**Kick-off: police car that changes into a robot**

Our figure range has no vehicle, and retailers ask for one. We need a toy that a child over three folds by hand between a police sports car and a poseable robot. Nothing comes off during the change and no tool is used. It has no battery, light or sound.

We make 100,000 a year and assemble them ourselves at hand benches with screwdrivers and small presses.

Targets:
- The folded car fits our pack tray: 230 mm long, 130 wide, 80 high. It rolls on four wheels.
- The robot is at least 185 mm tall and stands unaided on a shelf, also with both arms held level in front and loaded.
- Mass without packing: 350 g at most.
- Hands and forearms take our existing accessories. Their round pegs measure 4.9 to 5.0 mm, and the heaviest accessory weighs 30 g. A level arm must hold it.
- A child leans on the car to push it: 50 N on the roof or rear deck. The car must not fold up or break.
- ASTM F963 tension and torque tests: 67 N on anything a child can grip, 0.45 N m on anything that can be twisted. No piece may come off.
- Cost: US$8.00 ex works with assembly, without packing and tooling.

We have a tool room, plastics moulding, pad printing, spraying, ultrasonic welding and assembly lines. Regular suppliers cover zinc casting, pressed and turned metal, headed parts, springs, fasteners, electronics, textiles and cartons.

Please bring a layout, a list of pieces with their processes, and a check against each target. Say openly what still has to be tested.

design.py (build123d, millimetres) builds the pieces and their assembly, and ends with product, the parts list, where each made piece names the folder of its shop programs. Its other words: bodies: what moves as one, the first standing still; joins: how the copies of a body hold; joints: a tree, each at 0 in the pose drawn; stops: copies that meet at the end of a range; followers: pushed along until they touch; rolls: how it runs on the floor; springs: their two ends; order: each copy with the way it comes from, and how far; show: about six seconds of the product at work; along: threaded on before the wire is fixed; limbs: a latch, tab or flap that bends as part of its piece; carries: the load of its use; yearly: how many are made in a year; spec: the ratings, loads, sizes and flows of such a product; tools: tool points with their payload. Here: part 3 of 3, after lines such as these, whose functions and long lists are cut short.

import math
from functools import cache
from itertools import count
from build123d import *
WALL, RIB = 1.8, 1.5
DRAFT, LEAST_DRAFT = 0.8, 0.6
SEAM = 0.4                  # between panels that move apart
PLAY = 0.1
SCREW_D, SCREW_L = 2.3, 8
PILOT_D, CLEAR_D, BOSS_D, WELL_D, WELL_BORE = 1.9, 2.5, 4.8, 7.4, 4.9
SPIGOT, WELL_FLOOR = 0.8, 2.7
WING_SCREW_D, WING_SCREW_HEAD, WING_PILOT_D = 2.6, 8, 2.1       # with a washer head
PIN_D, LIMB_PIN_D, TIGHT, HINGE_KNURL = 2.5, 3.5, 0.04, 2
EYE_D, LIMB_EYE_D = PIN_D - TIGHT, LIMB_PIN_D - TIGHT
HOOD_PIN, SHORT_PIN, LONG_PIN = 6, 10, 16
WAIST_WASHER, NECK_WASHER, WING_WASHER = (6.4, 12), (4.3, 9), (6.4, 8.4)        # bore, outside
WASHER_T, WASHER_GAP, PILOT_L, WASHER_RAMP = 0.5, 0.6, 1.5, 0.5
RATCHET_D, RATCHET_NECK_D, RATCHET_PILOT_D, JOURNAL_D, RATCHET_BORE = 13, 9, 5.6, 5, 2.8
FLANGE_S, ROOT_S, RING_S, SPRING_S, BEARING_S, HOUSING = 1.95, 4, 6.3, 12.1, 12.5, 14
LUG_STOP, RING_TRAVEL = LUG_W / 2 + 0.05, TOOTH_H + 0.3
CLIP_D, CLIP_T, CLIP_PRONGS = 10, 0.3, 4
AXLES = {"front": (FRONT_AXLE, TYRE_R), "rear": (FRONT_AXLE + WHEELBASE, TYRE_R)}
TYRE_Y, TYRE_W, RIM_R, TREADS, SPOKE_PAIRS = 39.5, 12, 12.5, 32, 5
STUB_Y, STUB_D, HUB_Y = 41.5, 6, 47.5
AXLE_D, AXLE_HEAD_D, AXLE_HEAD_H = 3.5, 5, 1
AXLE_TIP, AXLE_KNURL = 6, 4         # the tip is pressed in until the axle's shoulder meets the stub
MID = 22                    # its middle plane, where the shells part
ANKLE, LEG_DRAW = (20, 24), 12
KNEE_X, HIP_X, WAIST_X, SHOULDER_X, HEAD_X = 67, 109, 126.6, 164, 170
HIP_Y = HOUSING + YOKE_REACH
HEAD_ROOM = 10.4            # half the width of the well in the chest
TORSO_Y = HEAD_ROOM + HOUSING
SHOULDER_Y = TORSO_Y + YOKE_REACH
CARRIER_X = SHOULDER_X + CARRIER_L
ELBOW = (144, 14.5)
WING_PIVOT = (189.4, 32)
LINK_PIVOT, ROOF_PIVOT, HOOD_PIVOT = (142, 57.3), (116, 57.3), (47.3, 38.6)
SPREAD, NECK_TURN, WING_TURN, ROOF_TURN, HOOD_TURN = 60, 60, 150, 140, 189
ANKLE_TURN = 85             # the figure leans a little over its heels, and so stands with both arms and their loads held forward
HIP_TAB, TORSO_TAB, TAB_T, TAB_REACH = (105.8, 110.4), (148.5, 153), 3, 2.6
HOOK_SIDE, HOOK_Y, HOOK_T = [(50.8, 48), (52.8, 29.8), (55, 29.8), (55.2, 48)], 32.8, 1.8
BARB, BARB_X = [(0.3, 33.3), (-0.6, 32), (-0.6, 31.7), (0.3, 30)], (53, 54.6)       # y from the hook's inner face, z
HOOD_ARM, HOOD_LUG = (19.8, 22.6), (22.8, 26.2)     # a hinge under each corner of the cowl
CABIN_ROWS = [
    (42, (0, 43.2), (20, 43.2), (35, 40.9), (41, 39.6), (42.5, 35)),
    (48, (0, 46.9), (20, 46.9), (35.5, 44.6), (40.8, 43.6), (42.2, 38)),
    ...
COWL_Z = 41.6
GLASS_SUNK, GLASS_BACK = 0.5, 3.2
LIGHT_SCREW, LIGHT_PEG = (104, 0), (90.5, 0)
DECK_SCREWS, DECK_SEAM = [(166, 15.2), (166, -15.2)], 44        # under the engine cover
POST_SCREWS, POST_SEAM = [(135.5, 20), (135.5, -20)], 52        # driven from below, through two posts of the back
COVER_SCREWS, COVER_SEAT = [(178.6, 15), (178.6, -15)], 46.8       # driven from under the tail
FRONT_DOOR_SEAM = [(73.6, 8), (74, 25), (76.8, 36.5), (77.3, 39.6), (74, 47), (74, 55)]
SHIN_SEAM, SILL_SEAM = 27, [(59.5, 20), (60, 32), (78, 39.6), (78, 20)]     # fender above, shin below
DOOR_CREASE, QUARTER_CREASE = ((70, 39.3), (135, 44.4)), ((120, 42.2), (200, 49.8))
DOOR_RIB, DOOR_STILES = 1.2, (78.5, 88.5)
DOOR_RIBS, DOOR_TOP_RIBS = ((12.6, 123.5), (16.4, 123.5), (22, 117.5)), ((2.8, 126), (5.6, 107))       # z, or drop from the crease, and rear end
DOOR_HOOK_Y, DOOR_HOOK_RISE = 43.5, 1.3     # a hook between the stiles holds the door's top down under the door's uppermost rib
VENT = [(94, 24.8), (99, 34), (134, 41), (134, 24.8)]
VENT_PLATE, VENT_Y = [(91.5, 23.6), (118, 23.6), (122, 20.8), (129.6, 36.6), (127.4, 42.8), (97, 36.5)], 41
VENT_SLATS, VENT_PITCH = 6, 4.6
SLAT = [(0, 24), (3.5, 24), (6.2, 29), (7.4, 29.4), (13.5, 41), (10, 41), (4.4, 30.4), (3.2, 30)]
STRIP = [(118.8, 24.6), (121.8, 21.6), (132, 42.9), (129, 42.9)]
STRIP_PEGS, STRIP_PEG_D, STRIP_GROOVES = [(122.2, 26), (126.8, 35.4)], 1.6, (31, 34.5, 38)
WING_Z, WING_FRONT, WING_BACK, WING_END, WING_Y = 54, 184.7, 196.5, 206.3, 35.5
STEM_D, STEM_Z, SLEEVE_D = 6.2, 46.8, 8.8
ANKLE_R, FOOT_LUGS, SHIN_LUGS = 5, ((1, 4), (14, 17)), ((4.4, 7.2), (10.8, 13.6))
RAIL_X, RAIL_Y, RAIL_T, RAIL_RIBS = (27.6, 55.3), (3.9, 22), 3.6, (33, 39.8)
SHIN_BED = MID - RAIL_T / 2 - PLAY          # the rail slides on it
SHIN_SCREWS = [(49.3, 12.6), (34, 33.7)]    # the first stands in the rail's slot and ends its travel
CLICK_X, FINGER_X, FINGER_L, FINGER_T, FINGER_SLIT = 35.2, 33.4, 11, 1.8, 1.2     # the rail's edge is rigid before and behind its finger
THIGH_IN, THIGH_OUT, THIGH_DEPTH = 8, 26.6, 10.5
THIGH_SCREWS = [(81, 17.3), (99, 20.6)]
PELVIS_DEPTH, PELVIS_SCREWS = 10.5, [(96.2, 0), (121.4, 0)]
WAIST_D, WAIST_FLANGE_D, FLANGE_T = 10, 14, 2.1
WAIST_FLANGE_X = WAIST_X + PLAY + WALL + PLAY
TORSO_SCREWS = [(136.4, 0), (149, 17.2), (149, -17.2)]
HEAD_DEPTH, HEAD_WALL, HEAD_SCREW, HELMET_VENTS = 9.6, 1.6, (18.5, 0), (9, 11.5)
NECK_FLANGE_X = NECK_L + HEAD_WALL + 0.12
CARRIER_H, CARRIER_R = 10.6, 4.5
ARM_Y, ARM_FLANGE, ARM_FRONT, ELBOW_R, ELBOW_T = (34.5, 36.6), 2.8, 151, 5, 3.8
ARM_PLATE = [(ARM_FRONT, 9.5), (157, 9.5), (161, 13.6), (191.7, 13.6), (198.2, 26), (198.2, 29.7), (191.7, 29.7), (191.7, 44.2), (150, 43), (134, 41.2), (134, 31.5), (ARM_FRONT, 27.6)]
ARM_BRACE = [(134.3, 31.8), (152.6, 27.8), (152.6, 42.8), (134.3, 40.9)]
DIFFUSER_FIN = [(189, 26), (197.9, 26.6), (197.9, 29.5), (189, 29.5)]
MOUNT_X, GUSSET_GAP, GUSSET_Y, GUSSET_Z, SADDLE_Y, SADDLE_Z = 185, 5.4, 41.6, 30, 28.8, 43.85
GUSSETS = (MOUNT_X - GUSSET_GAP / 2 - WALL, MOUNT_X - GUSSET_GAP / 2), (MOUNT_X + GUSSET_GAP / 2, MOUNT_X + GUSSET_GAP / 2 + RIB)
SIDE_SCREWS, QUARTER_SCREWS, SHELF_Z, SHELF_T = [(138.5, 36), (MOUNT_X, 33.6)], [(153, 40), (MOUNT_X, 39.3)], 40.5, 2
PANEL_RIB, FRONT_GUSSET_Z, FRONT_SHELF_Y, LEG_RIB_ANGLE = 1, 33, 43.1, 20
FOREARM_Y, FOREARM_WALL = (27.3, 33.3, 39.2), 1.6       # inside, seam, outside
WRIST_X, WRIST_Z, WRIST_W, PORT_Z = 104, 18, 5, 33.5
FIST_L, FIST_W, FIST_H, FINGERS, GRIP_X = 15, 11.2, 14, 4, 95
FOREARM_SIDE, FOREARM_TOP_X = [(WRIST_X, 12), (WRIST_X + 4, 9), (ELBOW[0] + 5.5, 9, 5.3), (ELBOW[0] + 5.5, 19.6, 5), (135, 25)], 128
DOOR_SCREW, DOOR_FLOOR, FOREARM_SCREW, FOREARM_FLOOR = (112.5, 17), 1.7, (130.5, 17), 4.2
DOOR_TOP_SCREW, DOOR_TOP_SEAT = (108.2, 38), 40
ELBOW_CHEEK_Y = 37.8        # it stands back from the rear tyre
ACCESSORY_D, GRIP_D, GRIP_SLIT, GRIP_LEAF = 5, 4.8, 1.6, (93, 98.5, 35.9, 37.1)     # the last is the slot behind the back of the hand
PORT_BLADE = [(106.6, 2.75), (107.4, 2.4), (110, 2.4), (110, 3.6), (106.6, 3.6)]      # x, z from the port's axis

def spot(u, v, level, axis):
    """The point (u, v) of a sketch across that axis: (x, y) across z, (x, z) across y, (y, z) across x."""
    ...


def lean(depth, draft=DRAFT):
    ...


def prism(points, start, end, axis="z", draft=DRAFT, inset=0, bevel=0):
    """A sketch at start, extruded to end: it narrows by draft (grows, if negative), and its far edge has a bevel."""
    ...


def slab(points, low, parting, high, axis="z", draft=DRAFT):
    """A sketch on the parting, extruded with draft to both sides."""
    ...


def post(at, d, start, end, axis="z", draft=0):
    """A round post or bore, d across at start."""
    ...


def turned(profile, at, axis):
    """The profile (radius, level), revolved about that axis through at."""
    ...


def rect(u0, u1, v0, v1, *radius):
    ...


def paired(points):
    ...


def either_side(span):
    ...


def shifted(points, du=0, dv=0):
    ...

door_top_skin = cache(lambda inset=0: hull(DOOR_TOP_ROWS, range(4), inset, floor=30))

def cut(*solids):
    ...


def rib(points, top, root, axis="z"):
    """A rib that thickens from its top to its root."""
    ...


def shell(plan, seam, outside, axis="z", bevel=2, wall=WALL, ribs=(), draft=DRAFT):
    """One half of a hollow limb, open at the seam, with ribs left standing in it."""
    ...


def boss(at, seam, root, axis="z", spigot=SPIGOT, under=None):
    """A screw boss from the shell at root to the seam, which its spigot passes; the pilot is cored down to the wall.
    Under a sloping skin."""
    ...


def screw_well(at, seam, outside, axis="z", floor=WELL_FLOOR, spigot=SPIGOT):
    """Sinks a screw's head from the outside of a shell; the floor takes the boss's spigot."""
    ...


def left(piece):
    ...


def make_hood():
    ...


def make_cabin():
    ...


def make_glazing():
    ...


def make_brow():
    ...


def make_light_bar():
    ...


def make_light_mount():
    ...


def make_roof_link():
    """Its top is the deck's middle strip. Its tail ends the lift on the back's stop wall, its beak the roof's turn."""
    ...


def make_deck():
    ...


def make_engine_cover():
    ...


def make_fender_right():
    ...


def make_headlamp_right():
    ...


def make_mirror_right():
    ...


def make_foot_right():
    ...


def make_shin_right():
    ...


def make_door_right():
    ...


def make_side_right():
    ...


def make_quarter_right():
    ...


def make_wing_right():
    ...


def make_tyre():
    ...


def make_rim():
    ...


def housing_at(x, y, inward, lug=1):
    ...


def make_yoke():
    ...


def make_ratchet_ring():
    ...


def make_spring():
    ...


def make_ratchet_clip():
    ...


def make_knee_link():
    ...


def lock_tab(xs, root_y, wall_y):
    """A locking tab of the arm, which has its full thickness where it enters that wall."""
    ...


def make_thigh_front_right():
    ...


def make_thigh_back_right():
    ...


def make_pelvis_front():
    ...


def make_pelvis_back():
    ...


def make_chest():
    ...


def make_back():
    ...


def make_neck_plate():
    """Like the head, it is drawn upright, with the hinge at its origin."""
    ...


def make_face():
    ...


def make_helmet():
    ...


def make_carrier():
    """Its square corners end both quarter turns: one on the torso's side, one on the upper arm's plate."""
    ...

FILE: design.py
@cache
def make_upper_arm_right():
    (y0, y1), (ex, ez), seam, gap = ARM_Y, ELBOW, FOREARM_Y[1], CARRIER_H / 2 + PLAY
    tongue = [(ARM_FRONT + 1, ez - ELBOW_R), (ex - ELBOW_R, ez - ELBOW_R, ELBOW_R - 0.1), (ex - ELBOW_R, ez + ELBOW_R), (ARM_FRONT + 1, ez + ELBOW_R)]
    shelf, sx = (SHELF_Z - SHELF_T, SHELF_Z + 0.03), QUARTER_SCREWS[0][0]
    front_gussets = sorted((sx + a, sx + b) for a, b in either_side((GUSSET_GAP / 2, GUSSET_GAP / 2 + RIB)))
    with BuildPart() as arm:
        add(prism(ARM_PLATE, y0, y1, "y", draft=1))
        for way in (1, -1):     # the channel that the carrier folds into
            add(prism(rect(ARM_FRONT + 0.2, CARRIER_X + CARRIER_R, MID + way * gap, MID + way * (gap + ARM_FLANGE)), y0, TORSO_Y + 1.1, "y", draft=LEAST_DRAFT))
        add(prism(rect(ARM_FRONT + 0.1, ARM_FRONT + 2.2, ez - ELBOW_R + 0.1, MID + gap + 1), y0, FOREARM_Y[0], "y", draft=LEAST_DRAFT))
        add(prism(ARM_BRACE, y0, FOREARM_Y[0] + 2, "y", draft=LEAST_DRAFT) - prism(ARM_BRACE, FOREARM_Y[0], y0, "y", inset=RIB))      # a frame round the side panel's front screw
        add(slab(tongue, seam - ELBOW_T / 2, y0, seam + ELBOW_T / 2, "y", LEAST_DRAFT))       # its flat sides stop the elbow both ways
        add(post(AXLES["rear"], STUB_D, y1, STUB_Y, "y", LEAST_DRAFT))
        for (front, rear), foot, end in ((front_gussets, FRONT_GUSSET_Z, FRONT_SHELF_Y), (GUSSETS, GUSSET_Z, GUSSET_Y)):      # the quarter's shelves
            slope = prism([(y1 - 1, foot - 1), (end + 1, shelf[0] + 0.5), (end + 1, SADDLE_Z), (y1 - 1, SADDLE_Z)], front[0] - 1, rear[1] + 1, "x", draft=0)
            add(prism(rect(front[0], rear[1], *shelf), y1, end, "y", draft=LEAST_DRAFT))
            add([prism(rect(*xs, foot - 2, shelf[1]), y1, end, "y", draft=LEAST_DRAFT) & slope for xs in (front, rear)])
        add(prism(rect(*GUSSETS[0], MID + gap + 1, SADDLE_Z), y0, SADDLE_Y, "y", draft=LEAST_DRAFT))       # the saddle
        add(lock_tab(TORSO_TAB, y0, TORSO_Y))
        add(prism(DIFFUSER_FIN, y1 - 0.1, 45, "y", draft=4))
        cut(post(ELBOW, EYE_D, 20, 45, "y"), post(AXLES["rear"], EYE_D, 30, 45, "y"), post((CARRIER_X, SHOULDER_Y), LIMB_EYE_D, 0, 35))
        cut(*(post(at, CLEAR_D, y0 - 1, y1 + 1, "y") for at in SIDE_SCREWS), *(post(at, CLEAR_D, SHELF_Z - 3, SHELF_Z + 1) for at in QUARTER_SCREWS))
    return arm.part


def door_crease(x, rise=0):
    (x0, z0), (x1, z1) = DOOR_CREASE
    return x, z0 + (z1 - z0) * (x - x0) / (x1 - x0) + rise


def forearm(outside, rise):
    """What both forearm shells share: the elbow's fork with its stop wall, the wrist's square seat and the port."""
    seam, ex, half = FOREARM_Y[1], ELBOW[0], WRIST_W / 2 + 0.05
    way, stop = math.copysign(1, outside - seam), ex - ELBOW_R - PLAY
    port, blade = ACCESSORY_D + PLAY, [x for x, _ in PORT_BLADE]
    ribs = [rib(rect(stop - WALL, ex + 10 if way > 0 else stop + 0.3, 0, 30), seam - way, outside, "y"), post(ELBOW, 5.4, seam - way, outside, "y", -LEAST_DRAFT)]
    ribs += [rib(rect(WRIST_X + 1, max(blade), PORT_Z - 0.6, PORT_Z + 0.6), seam + way * (port / 2 + 0.05), outside, "y")]       # guides the peg
    shell([*FOREARM_SIDE, door_crease(FOREARM_TOP_X, rise), door_crease(WRIST_X, rise)], seam, outside, "y", 1.2 if way < 0 else 0, FOREARM_WALL, ribs, -way * DRAFT)
    cut(prism(rect(stop, ex + 10, 0, 32), seam - way, seam + way * (ELBOW_T / 2 + PLAY), "y", draft=0), post(ELBOW, EYE_D, 20, 45, "y"))
    cut(prism(rect(WRIST_X - 1, WRIST_X + FOREARM_WALL + 0.3, WRIST_Z - half, WRIST_Z + half), seam - way, seam + way * half, "y", draft=LEAST_DRAFT))
    cut(post((seam, PORT_Z), port, WRIST_X - 1, min(blade), "x"))


@cache
def make_forearm_inner_right():
    inside, seam, _ = FOREARM_Y
    ledge = [door_crease(FRONT_DOOR_SEAM[3][0] + SEAM / 2), door_crease(131), (124.6, 51), (120, 56), *shifted(FRONT_DOOR_SEAM[:3:-1], SEAM / 2)]
    shelf = [door_crease(x, rise) for x, rise in rect(WRIST_X - 0.1, FOREARM_TOP_X + 0.8, -3, 1.52)]
    top = prism(ledge, 30, 50, "y", draft=LEAST_DRAFT, inset=-0.1)
    (upper, _), (lower, _) = DOOR_TOP_RIBS
    hook_y, hook_x = VENT_Y - PLAY / 2, (DOOR_STILES[0] + DOOR_RIB + SEAM, DOOR_STILES[1] - SEAM)
    hook_back, hook_lip = ([door_crease(x, rise) for x, rise in rect(*hook_x, DOOR_RIB + PLAY - lower, high)] for high in (DOOR_HOOK_RISE, -upper - PLAY))
    with BuildPart() as half:
        forearm(inside, 1.5)
        # The door's top, hollow from the inside, and the shelf that carries it
        add((door_top_skin() & top) - (door_top_skin(FOREARM_WALL) & prism(ledge, 34, 50, "y", draft=LEAST_DRAFT, inset=FOREARM_WALL)))
        add(top & rib(shelf, seam, 41, "y"))
        add([prism(hook_back, hook_y, hook_y - FOREARM_WALL, "y", LEAST_DRAFT), prism(hook_lip, hook_y, DOOR_HOOK_Y, "y", LEAST_DRAFT)])
        add([rib(shifted(side, 0, PORT_Z), seam + 1.6, inside + 1.2, "y") for side in paired(PORT_BLADE)])
        add(lock_tab(HIP_TAB, inside + 0.5, THIGH_OUT))
        screw_well(DOOR_SCREW, seam, inside, "y", floor=DOOR_FLOOR, spigot=0)
        screw_well(FOREARM_SCREW, seam, inside, "y", floor=FOREARM_FLOOR)
    return half.part


@cache
def make_forearm_outer_right():
    _, seam, outside = FOREARM_Y
    vent = prism([*VENT[:2], (126.9, 39.6), (118.7, VENT[0][1])], VENT_Y - 0.5, 47, "y", inset=0.25)
    vent &= prism([(VENT_Y - 1, 20), (42, 20), (45.2, 42), (VENT_Y - 1, 42)], 80, 140, "x", draft=0)
    with BuildPart() as half:
        forearm(outside, -0.2)
        add(prism(VENT_PLATE, outside - 0.1, VENT_Y, "y"))
        add([prism(shifted(SLAT, VENT[0][0] - 2 + k * VENT_PITCH), VENT_Y - 0.6, 48, "y") & vent for k in range(VENT_SLATS)])
        add(boss(FOREARM_SCREW, seam, outside - FOREARM_WALL + 0.3, "y"))
        add(post(DOOR_SCREW, WELL_D + 0.4, seam, outside - 1, "y", -DRAFT))     # the socket of the door's boss
        cut(post(DOOR_SCREW, BOSS_D + 0.15, seam + RIB, 45, "y", -DRAFT), post(DOOR_SCREW, CLEAR_D, seam - 1, 40, "y"))
        add(post(DOOR_TOP_SCREW, WELL_D - 0.4, outside - 0.1, VENT_Y - 0.1, "y", DRAFT))        # and of its upper one
        cut(post(DOOR_TOP_SCREW, BOSS_D + 0.15, DOOR_TOP_SEAT, 48, "y", -DRAFT), post(DOOR_TOP_SCREW, CLEAR_D, outside - FOREARM_WALL - 0.2, VENT_Y, "y"))
        cut(prism(rect(ELBOW[0] - 4, ELBOW[0] + 12, 0, 32), outside + 1, ELBOW_CHEEK_Y, "y", draft=30))
        cut(*(post(at, STRIP_PEG_D + PLAY, outside - 2.5, 45, "y") for at in STRIP_PEGS))
    return half.part


@cache
def make_strip_right():
    with BuildPart() as strip:
        add(prism(STRIP, VENT_Y + 0.05, 49, "y") & prism([(VENT_Y, 18), (44.2, 18), (48.1, 44), (VENT_Y, 44)], 110, 140, "x", draft=0))
        cut(*(prism(rect(115, 135, z, z + 1), 50, 43.6 + 0.15 * (z - 18), "y", draft=0) for z in STRIP_GROOVES))
        add([post(at, STRIP_PEG_D, VENT_Y - 1.6, VENT_Y + 1, "y") for at in STRIP_PEGS])
    return strip.part


def fist_blank():
    seam, x0, x1, finger, behind = FOREARM_Y[1], WRIST_X - FIST_L, WRIST_X - 0.05, FIST_H / FINGERS, WRIST_X + FOREARM_WALL
    low, high = WRIST_Z - FIST_H / 2, WRIST_Z + FIST_H / 2
    gaps = [low + k * finger for k in range(FINGERS)]
    knuckles = [point for z in gaps for point in ((x0 + 0.8, z), (x0, z + 0.8), (x0, z + finger - 0.8))]
    with BuildPart() as fist:
        add(slab([*knuckles, (x0 + 0.8, high), (x1 - 2, high), (x1, high - 2), (x1, low + 2), (x1 - 2, low)], seam - FIST_W / 2, seam, seam + FIST_W / 2, "y", 1.5))
        # The square wrist, and its flange, which the forearm's shells trap
        add(slab(rect(x1 - 1, behind + 0.5, WRIST_Z - WRIST_W / 2, WRIST_Z + WRIST_W / 2), seam - WRIST_W / 2, seam, seam + WRIST_W / 2, "y", 0.3))
        add(slab(rect(behind + PLAY, behind + PLAY + WALL, WRIST_Z - 4.2, WRIST_Z + 4.2), seam - 3.6, seam, seam + 3.6, "y"))
        for way, reach in ((1, GRIP_X - 2), (-1, GRIP_X + 1)):      # between the fingers, on the back and on the palm
            cut(*(prism(rect(x0 - 1, reach, z - 0.5, z + 0.5), seam + way * 7, seam + way * (FIST_W / 2 - 0.6), "y", draft=0) for z in gaps[1:]))
        cut(prism(rect(GRIP_X + 4.4, x1 - 1.6, WRIST_Z - 4, WRIST_Z + 4), seam - 7, seam + 3, "y"))
        cut(prism(rect(GRIP_X - GRIP_SLIT / 2, GRIP_X + GRIP_SLIT / 2, low - 1, high + 1), seam - 1, seam - 7, "y", -DRAFT))        # parts the fingers from the palm
    return fist.part


def grip(way, reach=FIST_H):
    """The upper or lower half of the fist's bore, with its lead-in, and of the slot that lets the fingers spring."""
    seam, r, mouth, end = FOREARM_Y[1], GRIP_D / 2, WRIST_Z + way * (FIST_H / 2 - 0.5), WRIST_Z + way * reach
    wide = r + lean(FIST_H / 2, LEAST_DRAFT)
    bore = turned([(0, WRIST_Z), (r, WRIST_Z), (wide, mouth), (wide + 0.3, mouth + way * 0.6), (wide + 0.3, end), (0, end)], (GRIP_X, seam), "z")
    x0, x1, y0, y1 = GRIP_LEAF
    slot = [(x0, seam + 1), (GRIP_X + 1.6, seam + 1), (GRIP_X + 1.6, y0), (x1, y0, 0.4), (x1, y1, 0.4), (x0, y1, 0.4)]
    return bore + prism(slot, WRIST_Z, end, draft=-LEAST_DRAFT)


@cache
def make_fist_right():
    with BuildPart() as fist:
        add(fist_blank())
        cut(grip(1), grip(-1))
    return fist.part


# Pins, washers and screws

def revolved(profile):
    with BuildPart() as part:
        with BuildSketch(Plane.XZ):
            Polygon(*profile, align=None)
        revolve(axis=Axis.Z)
    return part.part


def axle_profile():
    """(radius, z) from the tip, which has a lead-in, over the shoulder and round to the head."""
    r, shank, head, under = PIN_D / 2, AXLE_D / 2, AXLE_HEAD_D / 2, AXLE_TIP + HUB_Y - STUB_Y
    top = under + AXLE_HEAD_H
    return [(0, 0), (r - 0.3, 0), (r, 0.4), (r, AXLE_TIP), (shank, AXLE_TIP), (shank, under), (head, under), (head, top - 0.3), (head - 0.3, top), (0, top)]


def make_axle_pin():
    return revolved(axle_profile())


def pin_profile(d, length):
    """A hinge pin, from the lead-in of its plain end to its knurled end."""
    r = d / 2
    return [(0, 0), (r - 0.3, 0), (r, 0.4), (r, length - 0.2), (r - 0.2, length), (0, length)]


def make_roof_pin():
    return revolved(pin_profile(PIN_D, LONG_PIN))


def make_hood_pin():
    return revolved(pin_profile(PIN_D, HOOD_PIN))


def make_elbow_pin():
    return revolved(pin_profile(PIN_D, SHORT_PIN))


def make_limb_pin():
    return revolved(pin_profile(LIMB_PIN_D, LONG_PIN))


def make_lift_pin():
    return revolved(pin_profile(LIMB_PIN_D, SHORT_PIN))


def wave_washer(bore, outside):
    return revolved(rect(bore / 2, outside / 2, 0, WASHER_T))


def make_waist_washer():
    return wave_washer(*WAIST_WASHER)


def make_neck_washer():
    return wave_washer(*NECK_WASHER)


def make_wing_washer():
    return wave_washer(*WING_WASHER)


def tapping_screw(d, head):
    """head: its (radius, z), from the shank outward and up to the axis."""
    r, top = d / 2, head[-1][1]
    with BuildPart() as screw:
        add(revolved([(0, -SCREW_L), (0.25, -SCREW_L), (r, 1.8 - SCREW_L), (r, 0), *head]))
        cut(prism(rect(-1.1, 1.1, -0.25, 0.25), top + 0.1, top - 1.1, draft=0), prism(rect(-0.25, 0.25, -1.1, 1.1), top + 0.1, top - 1.1, draft=0))
    return screw.part


@cache
def make_screw():
    return tapping_screw(SCREW_D, [(2.2, 0), (2.2, 1.1), (1.45, 1.9), (0, 1.9)])


@cache
def make_wing_screw():
    return tapping_screw(WING_SCREW_D, [(WING_SCREW_HEAD / 2, 0), (WING_SCREW_HEAD / 2, 0.7), (2.3, 0.8), (2.3, 1.4), (1.5, 2.1), (0, 2.1)])


# The left side

def make_fender_left():
    return left(make_fender_right())


def make_headlamp_left():
    return left(make_headlamp_right())


def make_mirror_left():
    return left(make_mirror_right())


def make_foot_left():
    return left(make_foot_right())


def make_shin_left():
    return left(make_shin_right())


def make_thigh_front_left():
    return left(make_thigh_front_right())


def make_thigh_back_left():
    return left(make_thigh_back_right())


def make_upper_arm_left():
    return left(make_upper_arm_right())


def make_side_left():
    return left(make_side_right())


def make_quarter_left():
    return left(make_quarter_right())


def make_wing_left():
    return left(make_wing_right())


def make_forearm_inner_left():
    return left(make_forearm_inner_right())


def make_forearm_outer_left():
    return left(make_forearm_outer_right())


def make_door_left():
    return left(make_door_right())


def make_strip_left():
    return left(make_strip_right())


def make_fist_left():
    return left(make_fist_right())


# Places

SIDES = {"Right": 1, "Left": -1}
HEAD = Location((HEAD_X, 0, MID), (0, 180, 0))
OVER = Location((0, 0, 2 * MID), (180, 0, 0))       # the same piece, turned over for the left side
WASHER_AIR = (WASHER_GAP - WASHER_T) / 2
LIGHT_SEAT = CABIN_ROWS[4][1][1] - GLASS_BACK - 0.04


def seat(at, level, axis, way, k=1):
    """Where a screw, pin or wheel lies, with its z along that axis; k is -1 on the left side."""
    p, d = spot(*at, level, axis), spot(0, 0, way, axis)
    return Plane((p.X, k * p.Y, p.Z), z_dir=(d.X, k * d.Y, d.Z)).location


def both(places):
    return {f"{side} {use}": spots for side, k in SIDES.items() for use, spots in places(k).items()}


SCREWS = {
    "light": [seat(LIGHT_SCREW, LIGHT_SEAT, "z", -1)],
    "deck": [seat(at, DECK_SEAM + WELL_FLOOR, "z", 1) for at in DECK_SCREWS],
    "post": [seat(at, POST_SEAM - WELL_FLOOR, "z", -1) for at in POST_SCREWS],
    "cover": [seat(at, COVER_SEAT, "z", -1) for at in COVER_SCREWS],
    "torso": [seat(at, MID + WELL_FLOOR, "z", 1) for at in TORSO_SCREWS],
    "pelvis": [seat(at, MID - WELL_FLOOR, "z", -1) for at in PELVIS_SCREWS],
    "head": [HEAD * seat(HEAD_SCREW, WELL_FLOOR, "z", 1)],
    **both(lambda k: {
        "shin": [seat(at, SHIN_BED - WELL_FLOOR, "z", -1, k) for at in SHIN_SCREWS],
        "thigh": [seat(at, MID - WELL_FLOOR, "z", -1, k) for at in THIGH_SCREWS],
        "quarter": [seat(at, SHELF_Z - SHELF_T, "z", -1, k) for at in QUARTER_SCREWS],
        "side": [seat(at, ARM_Y[0], "y", -1, k) for at in SIDE_SCREWS],
        "forearm": [seat(FOREARM_SCREW, FOREARM_Y[1] - FOREARM_FLOOR, "y", -1, k)],
        "door": [seat(DOOR_SCREW, FOREARM_Y[1] - DOOR_FLOOR, "y", -1, k)],
        "door top": [seat(DOOR_TOP_SCREW, FOREARM_Y[2] - FOREARM_WALL, "y", -1, k)]})}
WING_SCREWS = both(lambda k: {"wing": [seat(WING_PIVOT, STEM_Z, "z", -1, k)]})
ROOF_PINS = {use: [seat(at, -LONG_PIN / 2, "y", 1)] for use, at in (("link", LINK_PIVOT), ("roof", ROOF_PIVOT))}
HOOD_PINS = both(lambda k: {"hood": [seat(HOOD_PIVOT, HOOD_LUG[1] - HOOD_PIN, "y", 1, k)]})
LIMB_PINS = both(lambda k: {
    "ankle": [seat(ANKLE, FOOT_LUGS[1][1], "y", -1, k)],
    "hip": [seat((HIP_X, HIP_Y), MID + LONG_PIN / 2, "z", -1, k)],
    "carrier": [seat((CARRIER_X, SHOULDER_Y), MID + LONG_PIN / 2, "z", -1, k)]})
LIFT_PINS = both(lambda k: {"lift": [seat((SHOULDER_X, SHOULDER_Y), MID + SHORT_PIN / 2, "z", -1, k)]})
ELBOW_PINS = both(lambda k: {"elbow": [seat(ELBOW, FOREARM_Y[0] + SHORT_PIN, "y", -1, k)]})
WAIST_WASHERS = {"waist": [seat((0, MID), WAIST_FLANGE_X + FLANGE_T + WASHER_AIR, "x", 1)]}
NECK_WASHERS = {
    "neck": [HEAD * seat((0, 0), NECK_FLANGE_X + FLANGE_T + WASHER_AIR, "x", 1)],
    **both(lambda k: {"head": [seat((HEAD_X, MID), HEAD_ROOM - WASHER_AIR, "y", -1, k)]})}
WING_WASHERS = both(lambda k: {"wing": [seat(WING_PIVOT, STEM_Z + WASHER_AIR, "z", 1, k)]})
AXLE_PINS = both(lambda k: {end: [seat(at, STUB_Y - AXLE_TIP, "y", 1, k)] for end, at in AXLES.items()})
WHEELS = both(lambda k: {end: [seat(at, TYRE_Y, "y", 1, k)] for end, at in AXLES.items()})
YOKES = both(lambda k: {"hip": [housing_at(HIP_X, k * HOUSING, -k, -1)], "shoulder": [housing_at(SHOULDER_X, k * TORSO_Y, -k)]})
RATCHETS = {**YOKES, **both(lambda k: {"knee": [housing_at(KNEE_X, k * THIGH_IN, k)]})}


def placed(piece, places):
    return [place * piece for spots in places.values() for place in spots]


def copies(name, places):
    """The names of a piece's copies, by their use."""
    number = count(1)
    return {use: [f"{name}-{next(number)}" for _ in spots] for use, spots in places.items()}


if __name__ == "__main__":
    assembly = Compound(children=[
        Location() * make_hood(),  # Hood-1
        Location() * make_cabin(),  # Cabin-1
        Location() * make_glazing(),  # Glazing-1
        Location() * make_brow(),  # Brow-1
        Location() * make_light_bar(),  # Light bar-1
        Location() * make_light_mount(),  # Light mount-1
        Location() * make_roof_link(),  # Roof link-1
        Location() * make_deck(),  # Deck-1
        Location() * make_engine_cover(),  # Engine cover-1
        Location() * make_chest(),  # Chest-1
        Location() * make_back(),  # Back-1
        Location() * make_pelvis_front(),  # Pelvis front-1
        Location() * make_pelvis_back(),  # Pelvis back-1
        HEAD * make_neck_plate(),  # Neck plate-1
        HEAD * make_face(),  # Face-1
        HEAD * make_helmet(),  # Helmet-1
        Location() * make_foot_right(),  # Right foot-1
        Location() * make_foot_left(),  # Left foot-1
        Location() * make_shin_right(),  # Right shin-1
        Location() * make_shin_left(),  # Left shin-1
        Location() * make_fender_right(),  # Right fender-1
        Location() * make_fender_left(),  # Left fender-1
        Location() * make_headlamp_right(),  # Right headlamp-1
        Location() * make_headlamp_left(),  # Left headlamp-1
        Location() * make_mirror_right(),  # Right mirror-1
        Location() * make_mirror_left(),  # Left mirror-1
        Location() * make_thigh_front_right(),  # Right thigh front-1
        Location() * make_thigh_front_left(),  # Left thigh front-1
        Location() * make_thigh_back_right(),  # Right thigh back-1
        Location() * make_thigh_back_left(),  # Left thigh back-1
        Location() * make_upper_arm_right(),  # Right upper arm-1
        Location() * make_upper_arm_left(),  # Left upper arm-1
        Location() * make_quarter_right(),  # Right quarter-1
        Location() * make_quarter_left(),  # Left quarter-1
        Location() * make_side_right(),  # Right side panel-1
        Location() * make_side_left(),  # Left side panel-1
        Location() * make_wing_right(),  # Right wing-1
        Location() * make_wing_left(),  # Left wing-1
        Location() * make_forearm_inner_right(),  # Right inner forearm-1
        Location() * make_forearm_inner_left(),  # Left inner forearm-1
        Location() * make_forearm_outer_right(),  # Right outer forearm-1
        Location() * make_forearm_outer_left(),  # Left outer forearm-1
        Location() * make_door_right(),  # Right door-1
        Location() * make_door_left(),  # Left door-1
        Location() * make_strip_right(),  # Right side strip-1
        Location() * make_strip_left(),  # Left side strip-1
        Location() * make_fist_right(),  # Right fist-1
        Location() * make_fist_left(),  # Left fist-1
        Location() * make_knee_link(),  # Knee link-1
        OVER * make_knee_link(),  # Knee link-2
        Location() * make_carrier(),  # Carrier-1
        OVER * make_carrier(),  # Carrier-2
        *placed(make_yoke(), YOKES),  # Yoke
        *placed(make_ratchet_ring(), RATCHETS),  # Ratchet ring
        *placed(Pos(0, 0, RING_S) * make_spring(), RATCHETS),  # Spring
        *placed(Pos(0, 0, SPRING_S) * make_ratchet_clip(), RATCHETS),  # Ratchet clip
        *placed(make_tyre(), WHEELS),  # Tyre
        *placed(make_rim(), WHEELS),  # Rim
        *placed(make_roof_pin(), ROOF_PINS),  # Roof pin
        *placed(make_hood_pin(), HOOD_PINS),  # Hood pin
        *placed(make_limb_pin(), LIMB_PINS),  # Limb pin
        *placed(make_lift_pin(), LIFT_PINS),  # Lift pin
        *placed(make_elbow_pin(), ELBOW_PINS),  # Elbow pin
        *placed(make_waist_washer(), WAIST_WASHERS),  # Waist washer
        *placed(make_neck_washer(), NECK_WASHERS),  # Neck washer
        *placed(make_wing_washer(), WING_WASHERS),  # Wing washer
        *placed(make_axle_pin(), AXLE_PINS),  # Axle pin
        *placed(make_screw(), SCREWS),  # Screw
        *placed(make_wing_screw(), WING_SCREWS),  # Wing screw
    ])


# The product

screw, axle_pin, clip = copies("Screw", SCREWS) | copies("Wing screw", WING_SCREWS), copies("Axle pin", AXLE_PINS), copies("Ratchet clip", RATCHETS)
pin = copies("Roof pin", ROOF_PINS) | copies("Hood pin", HOOD_PINS) | copies("Limb pin", LIMB_PINS) | copies("Lift pin", LIFT_PINS) | copies("Elbow pin", ELBOW_PINS)
washer = copies("Waist washer", WAIST_WASHERS) | copies("Neck washer", NECK_WASHERS) | copies("Wing washer", WING_WASHERS)
tyre, rim, yoke, ring, coil = copies("Tyre", WHEELS), copies("Rim", WHEELS), copies("Yoke", YOKES), copies("Ratchet ring", RATCHETS), copies("Spring", RATCHETS)
X, Y, Z = Vector(1, 0, 0), Vector(0, 1, 0), Vector(0, 0, 1)
WHITE, BLUE, BLACK, GREY = "#f2f2f0 plastic", "#1c3fe8 plastic", "#17181b plastic", "#55585e plastic"
ACETAL = "acetal (POM)"

SINGLE = {
    "Hood": ("ABS", WHITE), "Cabin": ("ABS", WHITE), "Glazing": ("PC", "#1d2124 plastic"), "Brow": ("ABS", BLUE), "Light bar": ("PC", "#e8140c plastic"),
    "Light mount": ("ABS", WHITE), "Roof link": ("ABS", WHITE), "Deck": ("ABS", WHITE), "Engine cover": ("ABS", BLACK), "Chest": ("ABS", BLUE), "Back": ("ABS", BLACK),
    "Pelvis front": ("ABS", BLUE), "Pelvis back": ("ABS", BLUE), "Neck plate": (ACETAL, GREY), "Face": ("ABS", WHITE), "Helmet": ("ABS", BLUE),
    "Knee link": (ACETAL, GREY), "Carrier": (ACETAL, GREY), "Yoke": (ACETAL, GREY), "Ratchet ring": (ACETAL, WHITE), "Spring": ("spring steel", "steel"),
    "Tyre": ("TPE", BLACK),
    "Rim": ("ABS", "#c4c6c8 paint"),
    **{f"{use} pin": ("cold-heading steel C10C", "nickel steel") for use in ("Axle", "Roof", "Hood", "Elbow", "Limb", "Lift")}}
PAIRED = {
    "foot": ("foot", "ABS", BLACK), "shin": ("shin", "ABS", WHITE), "fender": ("fender", "ABS", BLUE), "headlamp": ("headlamp", "PC", "#12c4e0 plastic"),
    "mirror": ("mirror", "ABS", WHITE), "thigh front": ("thigh_front", "ABS", WHITE), "thigh back": ("thigh_back", "ABS", WHITE), "upper arm": ("upper_arm", "ABS", BLACK),
    "quarter": ("quarter", "ABS", BLUE), "side panel": ("side", "ABS", WHITE), "wing": ("wing", "ABS", BLACK), "inner forearm": ("forearm_inner", "ABS", BLUE),
    "outer forearm": ("forearm_outer", "ABS", BLACK), "door": ("door", "ABS", WHITE), "side strip": ("strip", "PC", "#6e0f14 plastic"), "fist": ("fist", "PVC", BLACK)}
pieces = {name: {"folder": name.lower().replace(" ", "_"), "material": material, "finish": finish} for name, (material, finish) in SINGLE.items()}
pieces |= {f"{side} {name}": {"folder": f"{folder}_{side.lower()}", "material": material, "finish": finish} for name, (folder, material, finish) in PAIRED.items() for side in SIDES}
pieces["Screw"] = {"bought": f"TAPPING {SCREW_D}x{SCREW_L}"}
pieces["Wing screw"] = {"bought": f"washer-head tapping screw {WING_SCREW_D} x {SCREW_L}, head {WING_SCREW_HEAD}", "material": "steel", "finish": "zinc steel",
                        "threads": [{"male": True, "d": WING_SCREW_D, "pitch": -1, "from": [0, 0, 0], "to": [0, 0, -SCREW_L]}]}
pieces["Ratchet clip"] = {"bought": f"push-on retaining clip for a {JOURNAL_D} mm shaft, {CLIP_D} x {CLIP_T}", "material": "spring steel", "finish": "blackened steel"}
pieces |= {name: {"bought": f"light wave washer {bore} x {outside}, {newtons} N at {WASHER_GAP}", "material": "spring steel", "finish": "steel"}
           for name, (bore, outside), newtons in (("Waist washer", WAIST_WASHER, 40), ("Neck washer", NECK_WASHER, 17), ("Wing washer", WING_WASHER, 10))}


def pair(use, value):
    return {f"{side} {use}": value for side in SIDES}


# The steps of the change from car to figure
ROOF_UP = {"link": ROOF_TURN}
LEGS_OUT = {**ROOF_UP, **pair("leg draw", LEG_DRAW), **pair("wing", WING_TURN)}
ARMS_OUT = {**LEGS_OUT, **pair("carrier", 90)}
STANDING = {**ARMS_OUT, **pair("ankle", ANKLE_TURN)}


def hinge(name, on, moves, at, axis, turn, holds_by, after=None, lifted=True):
    """A joint that is set by hand; lifted: the toy is taken off the floor for it."""
    joint = {"name": name, "type": "hinge", "on": on, "moves": moves, "at": list(at), "axis": list(axis), "holds_by": holds_by} | ({"lifted": True} if lifted else {})
    return joint | ({"range": list(turn)} if turn else {}) | ({"after": {k: v for k, v in after.items() if k != name}} if after else {})


def put(names, way=None, travel=30):
    return {"put": [names] if isinstance(names, str) else names} | ({"from": list(way), "travel": travel} if way else {})


def group(name, *steps):
    return {"group": name, "steps": list(steps)}


bodies = {
    "Left foot": [],
    "pelvis": ["Pelvis front-1", "Pelvis back-1", *screw["pelvis"]],
    "torso": ["Chest-1", "Back-1", "Deck-1", "Engine cover-1", *screw["torso"], *screw["deck"], *screw["post"], *screw["cover"], *pin["link"],
              *washer["waist"], *washer["Right head"], *washer["Left head"]],
    "neck": ["Neck plate-1"],
    "head": ["Face-1", "Helmet-1", *screw["head"], *washer["neck"]],
    "link": ["Roof link-1"],
    "cabin": ["Cabin-1", "Glazing-1", "Brow-1", "Light bar-1", "Light mount-1", *screw["light"], *pin["roof"], *pin["Right hood"], *pin["Left hood"]],
    "hood": ["Hood-1"]}
joins = [[*pin["link"], "Back-1", "press"], [*pin["roof"], "Cabin-1", "press"], ["Brow-1", "Cabin-1", "glue"], ["Glazing-1", "Cabin-1", "glue"]]
joints = [
    hinge("waist", "pelvis", "torso", (WAIST_X, 0, MID), -X, (0, 180), [*washer["waist"], "Pelvis back-1"], STANDING),
    hinge("head", "torso", "neck", (HEAD_X, 0, MID), Y, (0, 180), [*washer["Right head"], "Neck plate-1"], ARMS_OUT),
    hinge("neck", "neck", "head", (HEAD_X, 0, MID), -X, (-NECK_TURN, NECK_TURN), [*washer["neck"], "Neck plate-1"], {**ARMS_OUT, "head": 180}),
    hinge("link", "torso", "link", spot(*LINK_PIVOT, 0, "y"), Y, (0, ROOF_TURN), [*pin["link"], "Roof link-1"], lifted=False),
    hinge("roof", "link", "cabin", spot(*ROOF_PIVOT, 0, "y"), -Y, (0, ROOF_TURN), [*pin["roof"], "Roof link-1"], {**ROOF_UP, "hood": HOOD_TURN}, lifted=False),
    hinge("hood", "cabin", "hood", spot(*HOOD_PIVOT, 0, "y"), -Y, (0, HOOD_TURN), [*pin["Right hood"], "Hood-1"], ROOF_UP, lifted=False)]
stops, followers, springs, limbs, groups = [], [], [], [], []

for n, (side, k) in enumerate(SIDES.items(), 1):
    of = lambda use: f"{side} {use}"
    one = lambda name: f"{side} {name}-1"
    knee_link, carrier, out = f"Knee link-{n}", f"Carrier-{n}", Y * k
    bodies |= {
        of("foot"): [one("foot"), *pin[of("ankle")]],
        of("shin"): [*map(one, ("shin", "fender", "headlamp", "mirror")), *screw[of("shin")], *axle_pin[of("front")]],
        of("knee"): [knee_link],
        of("thigh"): [one("thigh front"), one("thigh back"), *screw[of("thigh")], *pin[of("hip")]],
        of("hip"): yoke[of("hip")],
        of("shoulder"): yoke[of("shoulder")],
        of("carrier"): [carrier, *pin[of("lift")]],
        of("arm"): [*map(one, ("upper arm", "quarter", "side panel")), *screw[of("quarter")], *screw[of("side")], *pin[of("carrier")], *axle_pin[of("rear")]],
        of("wing"): [one("wing"), *screw[of("wing")], *washer[of("wing")]],
        of("forearm"): [*map(one, ("inner forearm", "outer forearm", "door", "side strip", "fist")), *screw[of("forearm")], *screw[of("door")], *screw[of("door top")], *pin[of("elbow")]]}
    joins += [[*kind[of(use)], holder, "press"] for kind, use, holder in (
        (pin, "ankle", one("foot")), (pin, "hip", one("thigh back")), (pin, "carrier", one("upper arm")), (pin, "lift", carrier), (pin, "elbow", one("inner forearm")),
        (pin, "hood", "Cabin-1"), (axle_pin, "front", one("shin")), (axle_pin, "rear", one("upper arm")))]
    joins += [[one("headlamp"), one("fender"), "glue"], [one("mirror"), one("fender"), "glue"], [one("side strip"), one("outer forearm"), "glue"]]

    # The chain runs up the left leg and down the right one.
    link = lambda upper, lower: (upper, lower)[::k]
    joints += [
        hinge(of("hip swing"), *link("pelvis", of("hip")), (HIP_X, k * HOUSING, MID), out, (-90, 90), yoke[of("hip")] + ring[of("hip")], STANDING),
        hinge(of("hip spread"), *link(of("hip"), of("thigh")), (HIP_X, k * HIP_Y, MID), -Z, (0, SPREAD), pin[of("hip")] + yoke[of("hip")], STANDING),
        hinge(of("knee"), *link(of("thigh"), of("knee")), (KNEE_X, k * THIGH_IN, MID), -out, (0, 90), [knee_link, *ring[of("knee")]], STANDING),
        # The rail's tooth clicks in at both ends of the draw, and holds about 7 N.
        hinge(of("leg draw"), *link(of("knee"), of("shin")), (CLICK_X, k * SHIN_SCREWS[0][1], MID), -X * k, (0, LEG_DRAW), [knee_link, one("shin")], ROOF_UP) | {"type": "slide"},
        hinge(of("ankle"), *link(of("shin"), of("foot")), spot(*ANKLE, k * FOOT_LUGS[0][1], "y"), out, (0, ANKLE_TURN), [*pin[of("ankle")], one("shin")], ROOF_UP),
        hinge(of("shoulder swing"), "torso", of("shoulder"), (SHOULDER_X, k * TORSO_Y, MID), -Y, None, yoke[of("shoulder")] + ring[of("shoulder")], {**STANDING, **pair("lift", 90)}),
        hinge(of("lift"), of("shoulder"), of("carrier"), (SHOULDER_X, k * SHOULDER_Y, MID), Z * k, (0, 90), pin[of("lift")] + yoke[of("shoulder")], STANDING),
        hinge(of("carrier"), of("carrier"), of("arm"), (CARRIER_X, k * SHOULDER_Y, MID), -Z * k, (0, 90), [*pin[of("carrier")], carrier], LEGS_OUT),
        hinge(of("elbow"), of("arm"), of("forearm"), spot(*ELBOW, k * FOREARM_Y[1], "y"), -Y, (0, 90), [*pin[of("elbow")], one("upper arm")], ARMS_OUT),
        hinge(of("wing"), of("arm"), of("wing"), (WING_PIVOT[0], k * WING_PIVOT[1], WING_Z), Z * k, (0, WING_TURN), [*washer[of("wing")], one("quarter")], lifted=False)]
    stops += [{"joint": of("leg draw"), "at": at, "between": [knee_link, one("fender")]} for at in (0, LEG_DRAW)]
    limbs.append({"name": of("click"), "of": knee_link, "box": [[FINGER_X - 0.5, RAIL_Y[1] - FINGER_T - 0.5, MID - 3], [CLICK_X + FINGER_L - 1.5, RAIL_Y[1] + 2, MID + 3]],
                  "at": [CLICK_X + FINGER_L - 1.5, k * (RAIL_Y[1] - FINGER_T / 2), MID], "axis": list(Z * k), "range": [0, 5]})
    hook_y = sorted((k * (HOOK_Y - 1.2), k * (HOOK_Y + HOOK_T + 0.8)))
    limbs.append({"name": of("hook"), "of": "Cabin-1", "box": [[HOOK_SIDE[0][0] - 1, hook_y[0], SHIN_SEAM], [HOOK_SIDE[-1][0] + 1, hook_y[1], COWL_Z - 0.3]],
                  "at": [BARB_X[0], k * (HOOK_Y + HOOK_T / 2), COWL_Z - 0.3], "axis": list(X * k), "range": [0, 3.5]})
    followers += [{"joint": of(limb), "between": [of(limb), one(catch)], "toward": -1} for limb, catch in (("click", "shin"), ("hook", "fender"))]

    for end, on in (("front", "shin"), ("rear", "arm")):
        wheel = of(f"{end} wheel")
        bodies[wheel] = tyre[of(end)] + rim[of(end)]
        joins.append([*bodies[wheel], "press"])
        joints.append({"name": wheel, "type": "hinge", "on": of(on), "moves": wheel, "at": list(spot(*AXLES[end], k * TYRE_Y, "y")), "axis": list(Y)})
        groups.append(group(wheel, put(tyre[of(end)]), put(rim[of(end)], out, 15)))

    for use, housing, rotor in (("knee", of("thigh"), [knee_link]), ("hip", "pelvis", yoke[of("hip")]), ("shoulder", "torso", yoke[of("shoulder")])):
        name, axis = of(f"{use} ring"), Plane(RATCHETS[of(use)][0])
        along = lambda depth: list(axis.from_local_coords((0, 0, depth)))
        bodies[name] = ring[of(use)]
        bodies[of(use)] = bodies[of(use)] + coil[of(use)] + clip[of(use)]
        joins.append([*clip[of(use)], *rotor, "press"])
        joints.append({"name": name, "type": "slide", "on": housing, "moves": name, "at": along(RING_S), "axis": list(axis.z_dir), "range": [0, RING_TRAVEL]})
        followers.append({"joint": name, "between": ring[of(use)] + rotor, "toward": -1})
        springs.append({"copy": coil[of(use)][0], "from": [of(use), along(SPRING_S)], "to": [name, along(RING_S)]})
        groups.append(group(of(f"{use} ratchet"), put(rotor), *(put(kind[of(use)], axis.z_dir, 12) for kind in (ring, coil, clip))))

    groups += [
        group(of("fender"), put(one("fender")), put(one("headlamp"), Z), put(one("mirror"), out)),
        group(of("leg"), put(one("thigh back")), put("@" + of("knee ratchet"), Z), put(one("thigh front"), Z), put(screw[of("thigh")], -Z),
              put(one("shin"), -Z), put("@" + of("fender"), Z, 40), put(screw[of("shin")], -Z), put(one("foot"), -Z), put(pin[of("ankle")], -out),
              put("@" + of("front wheel"), out), put(axle_pin[of("front")], out)),
        group(of("door"), put(one("outer forearm")), put(one("side strip"), out), put(one("door"), out), put(screw[of("door top")], -out)),
        group(of("forearm"), put(one("inner forearm")), put(one("fist"), out), put("@" + of("door"), out), put(screw[of("forearm")] + screw[of("door")], -out)),
        group(of("shoulder cap"), put(one("quarter")), put(one("wing"), Z), put(washer[of("wing")], -Z), put(screw[of("wing")], -Z)),
        group(of("arm"), put(one("upper arm")), put("@" + of("shoulder cap"), Z), put(screw[of("quarter")], -Z, 40), put(one("side panel"), out), put(screw[of("side")], -out),
              put("@" + of("forearm"), -X, 40), put(pin[of("elbow")], -out), put("@" + of("rear wheel"), out), put(axle_pin[of("rear")], out))]

order = [
    *groups,
    group("pelvis", put("Pelvis back-1"), *(put(f"@{side} hip ratchet", Z) for side in SIDES), put("Pelvis front-1", Z), put(screw["pelvis"], -Z), put(washer["waist"], X)),
    group("neck", put("Neck plate-1"), put(washer["neck"], -X), *(put(washer[f"{side} head"], Y * k) for side, k in SIDES.items())),
    group("head", put("Face-1"), put("@neck", -Z), put("Helmet-1", -Z), put(screw["head"], -Z)),
    group("cabin", put("Cabin-1"), put("Roof link-1", -Z), put(pin["roof"], Y, 50), put("Hood-1", -X), *(put(pin[f"{side} hood"], Y * k) for side, k in SIDES.items()),
          {"put": ["Glazing-1"], "path": [[0, 0, -2.5], [3.8, 0, 0], [0, 0, -30]]}, put("Brow-1", Z),
          put("Light bar-1", Z), put("Light mount-1", Z), put(screw["light"], -Z)),
    put("Chest-1"), put("@pelvis", Z, 60), *(put(f"@{side} shoulder ratchet", Z) for side in SIDES), put("@head", Z), put("Back-1", Z), put(screw["torso"], Z, 45),
    *(step for n, (side, k) in enumerate(SIDES.items(), 1) for step in (
        put(f"Carrier-{n}", Y * k), put(pin[f"{side} lift"], -Z), put(f"@{side} arm", Y * k, 60), put(pin[f"{side} carrier"], -Z),
        put(f"@{side} leg", -X, 60), put(pin[f"{side} hip"], -Z))),
    put("@cabin", Z, 40), {"put": pin["link"], "path": [[0, LONG_PIN + 1, 0], [0, 0, 30]]},
    # The deck's ledges are hooked under the wings, and its front is swung down.
    {"put": ["Deck-1"], "turn": {"at": [WING_FRONT, 0, WING_Z - PLAY], "axis": list(Y), "angle": 8}, "path": [[-3.2, 0, 0.4], [0, 0, 30]]},
    put(screw["deck"], Z), put(screw["post"], -Z, 55), put("Engine cover-1", Z), put(screw["cover"], -Z, 50)]

product = {
    "name": "Transforming police car robot",
    "yearly": 100000,
    "pieces": pieces,
    "bodies": bodies,
    "joins": joins,
    "joints": joints,
    "stops": stops,
    "followers": followers,
    "springs": springs,
    "limbs": limbs,
    "rolls": {"along": list(-X), "wheels": [[f"{use} wheel", *tyre[use]] for use in WHEELS]},
    "order": order,
    "carries": [{"on": ["Cabin-1", "Deck-1"], "newtons": 50}],      # a child who leans on the car to push it
    "tools": [{"on": f"{side} fist-1", "at": [GRIP_X, k * FOREARM_Y[1], WRIST_Z], "payload_kg": 0.03} for side, k in SIDES.items()],
    "show": [
        {"move": {"roll": 60}, "seconds": 0.7},
        {"move": {**ROOF_UP, **pair("wing", WING_TURN)}, "seconds": 0.7},
        {"move": pair("leg draw", LEG_DRAW), "seconds": 0.3},
        {"move": {"hood": HOOD_TURN, **pair("ankle", ANKLE_TURN)}, "seconds": 0.9},
        {"move": pair("carrier", 90), "seconds": 0.5},
        {"move": {"waist": 180, "head": 180}, "seconds": 0.9},
        {"move": {"roof": ROOF_TURN, **pair("lift", 90)}, "seconds": 0.7},
        {"move": {"Left shoulder swing": 90, "Right shoulder swing": -30, "Right elbow": 90, "neck": 40, "Right hip swing": 60, "Right knee": 60, "Right hip spread": 15}, "seconds": 0.8},
        {"move": {"Left shoulder swing": 60, "Left elbow": 60, "Right shoulder swing": 0, "neck": 0, "Right hip swing": 0, "Right knee": 0, "Right hip spread": 0}, "seconds": 0.7}],
    "spec": {
        "size": [205, 113, 71],
        "grams": 300,
        # The tension and torque tests of ASTM F963 for children over three; short of a stop, each joint slips well below them
        "loads": [
            {"on": "Right door-1", "newtons": 67, "way": list(Y), "at": [76, 45, 28]},
            {"on": "Right wing-1", "newtons": 67, "way": list(Z), "at": [WING_BACK, 4, 62]},
            *({"joint": name, "newton_metres": 0.45} for name in ("hood", "waist", "neck", "link", "Right wing", "Right elbow", "Right carrier", "Left knee", "Left hip spread", "Left ankle"))]},
}
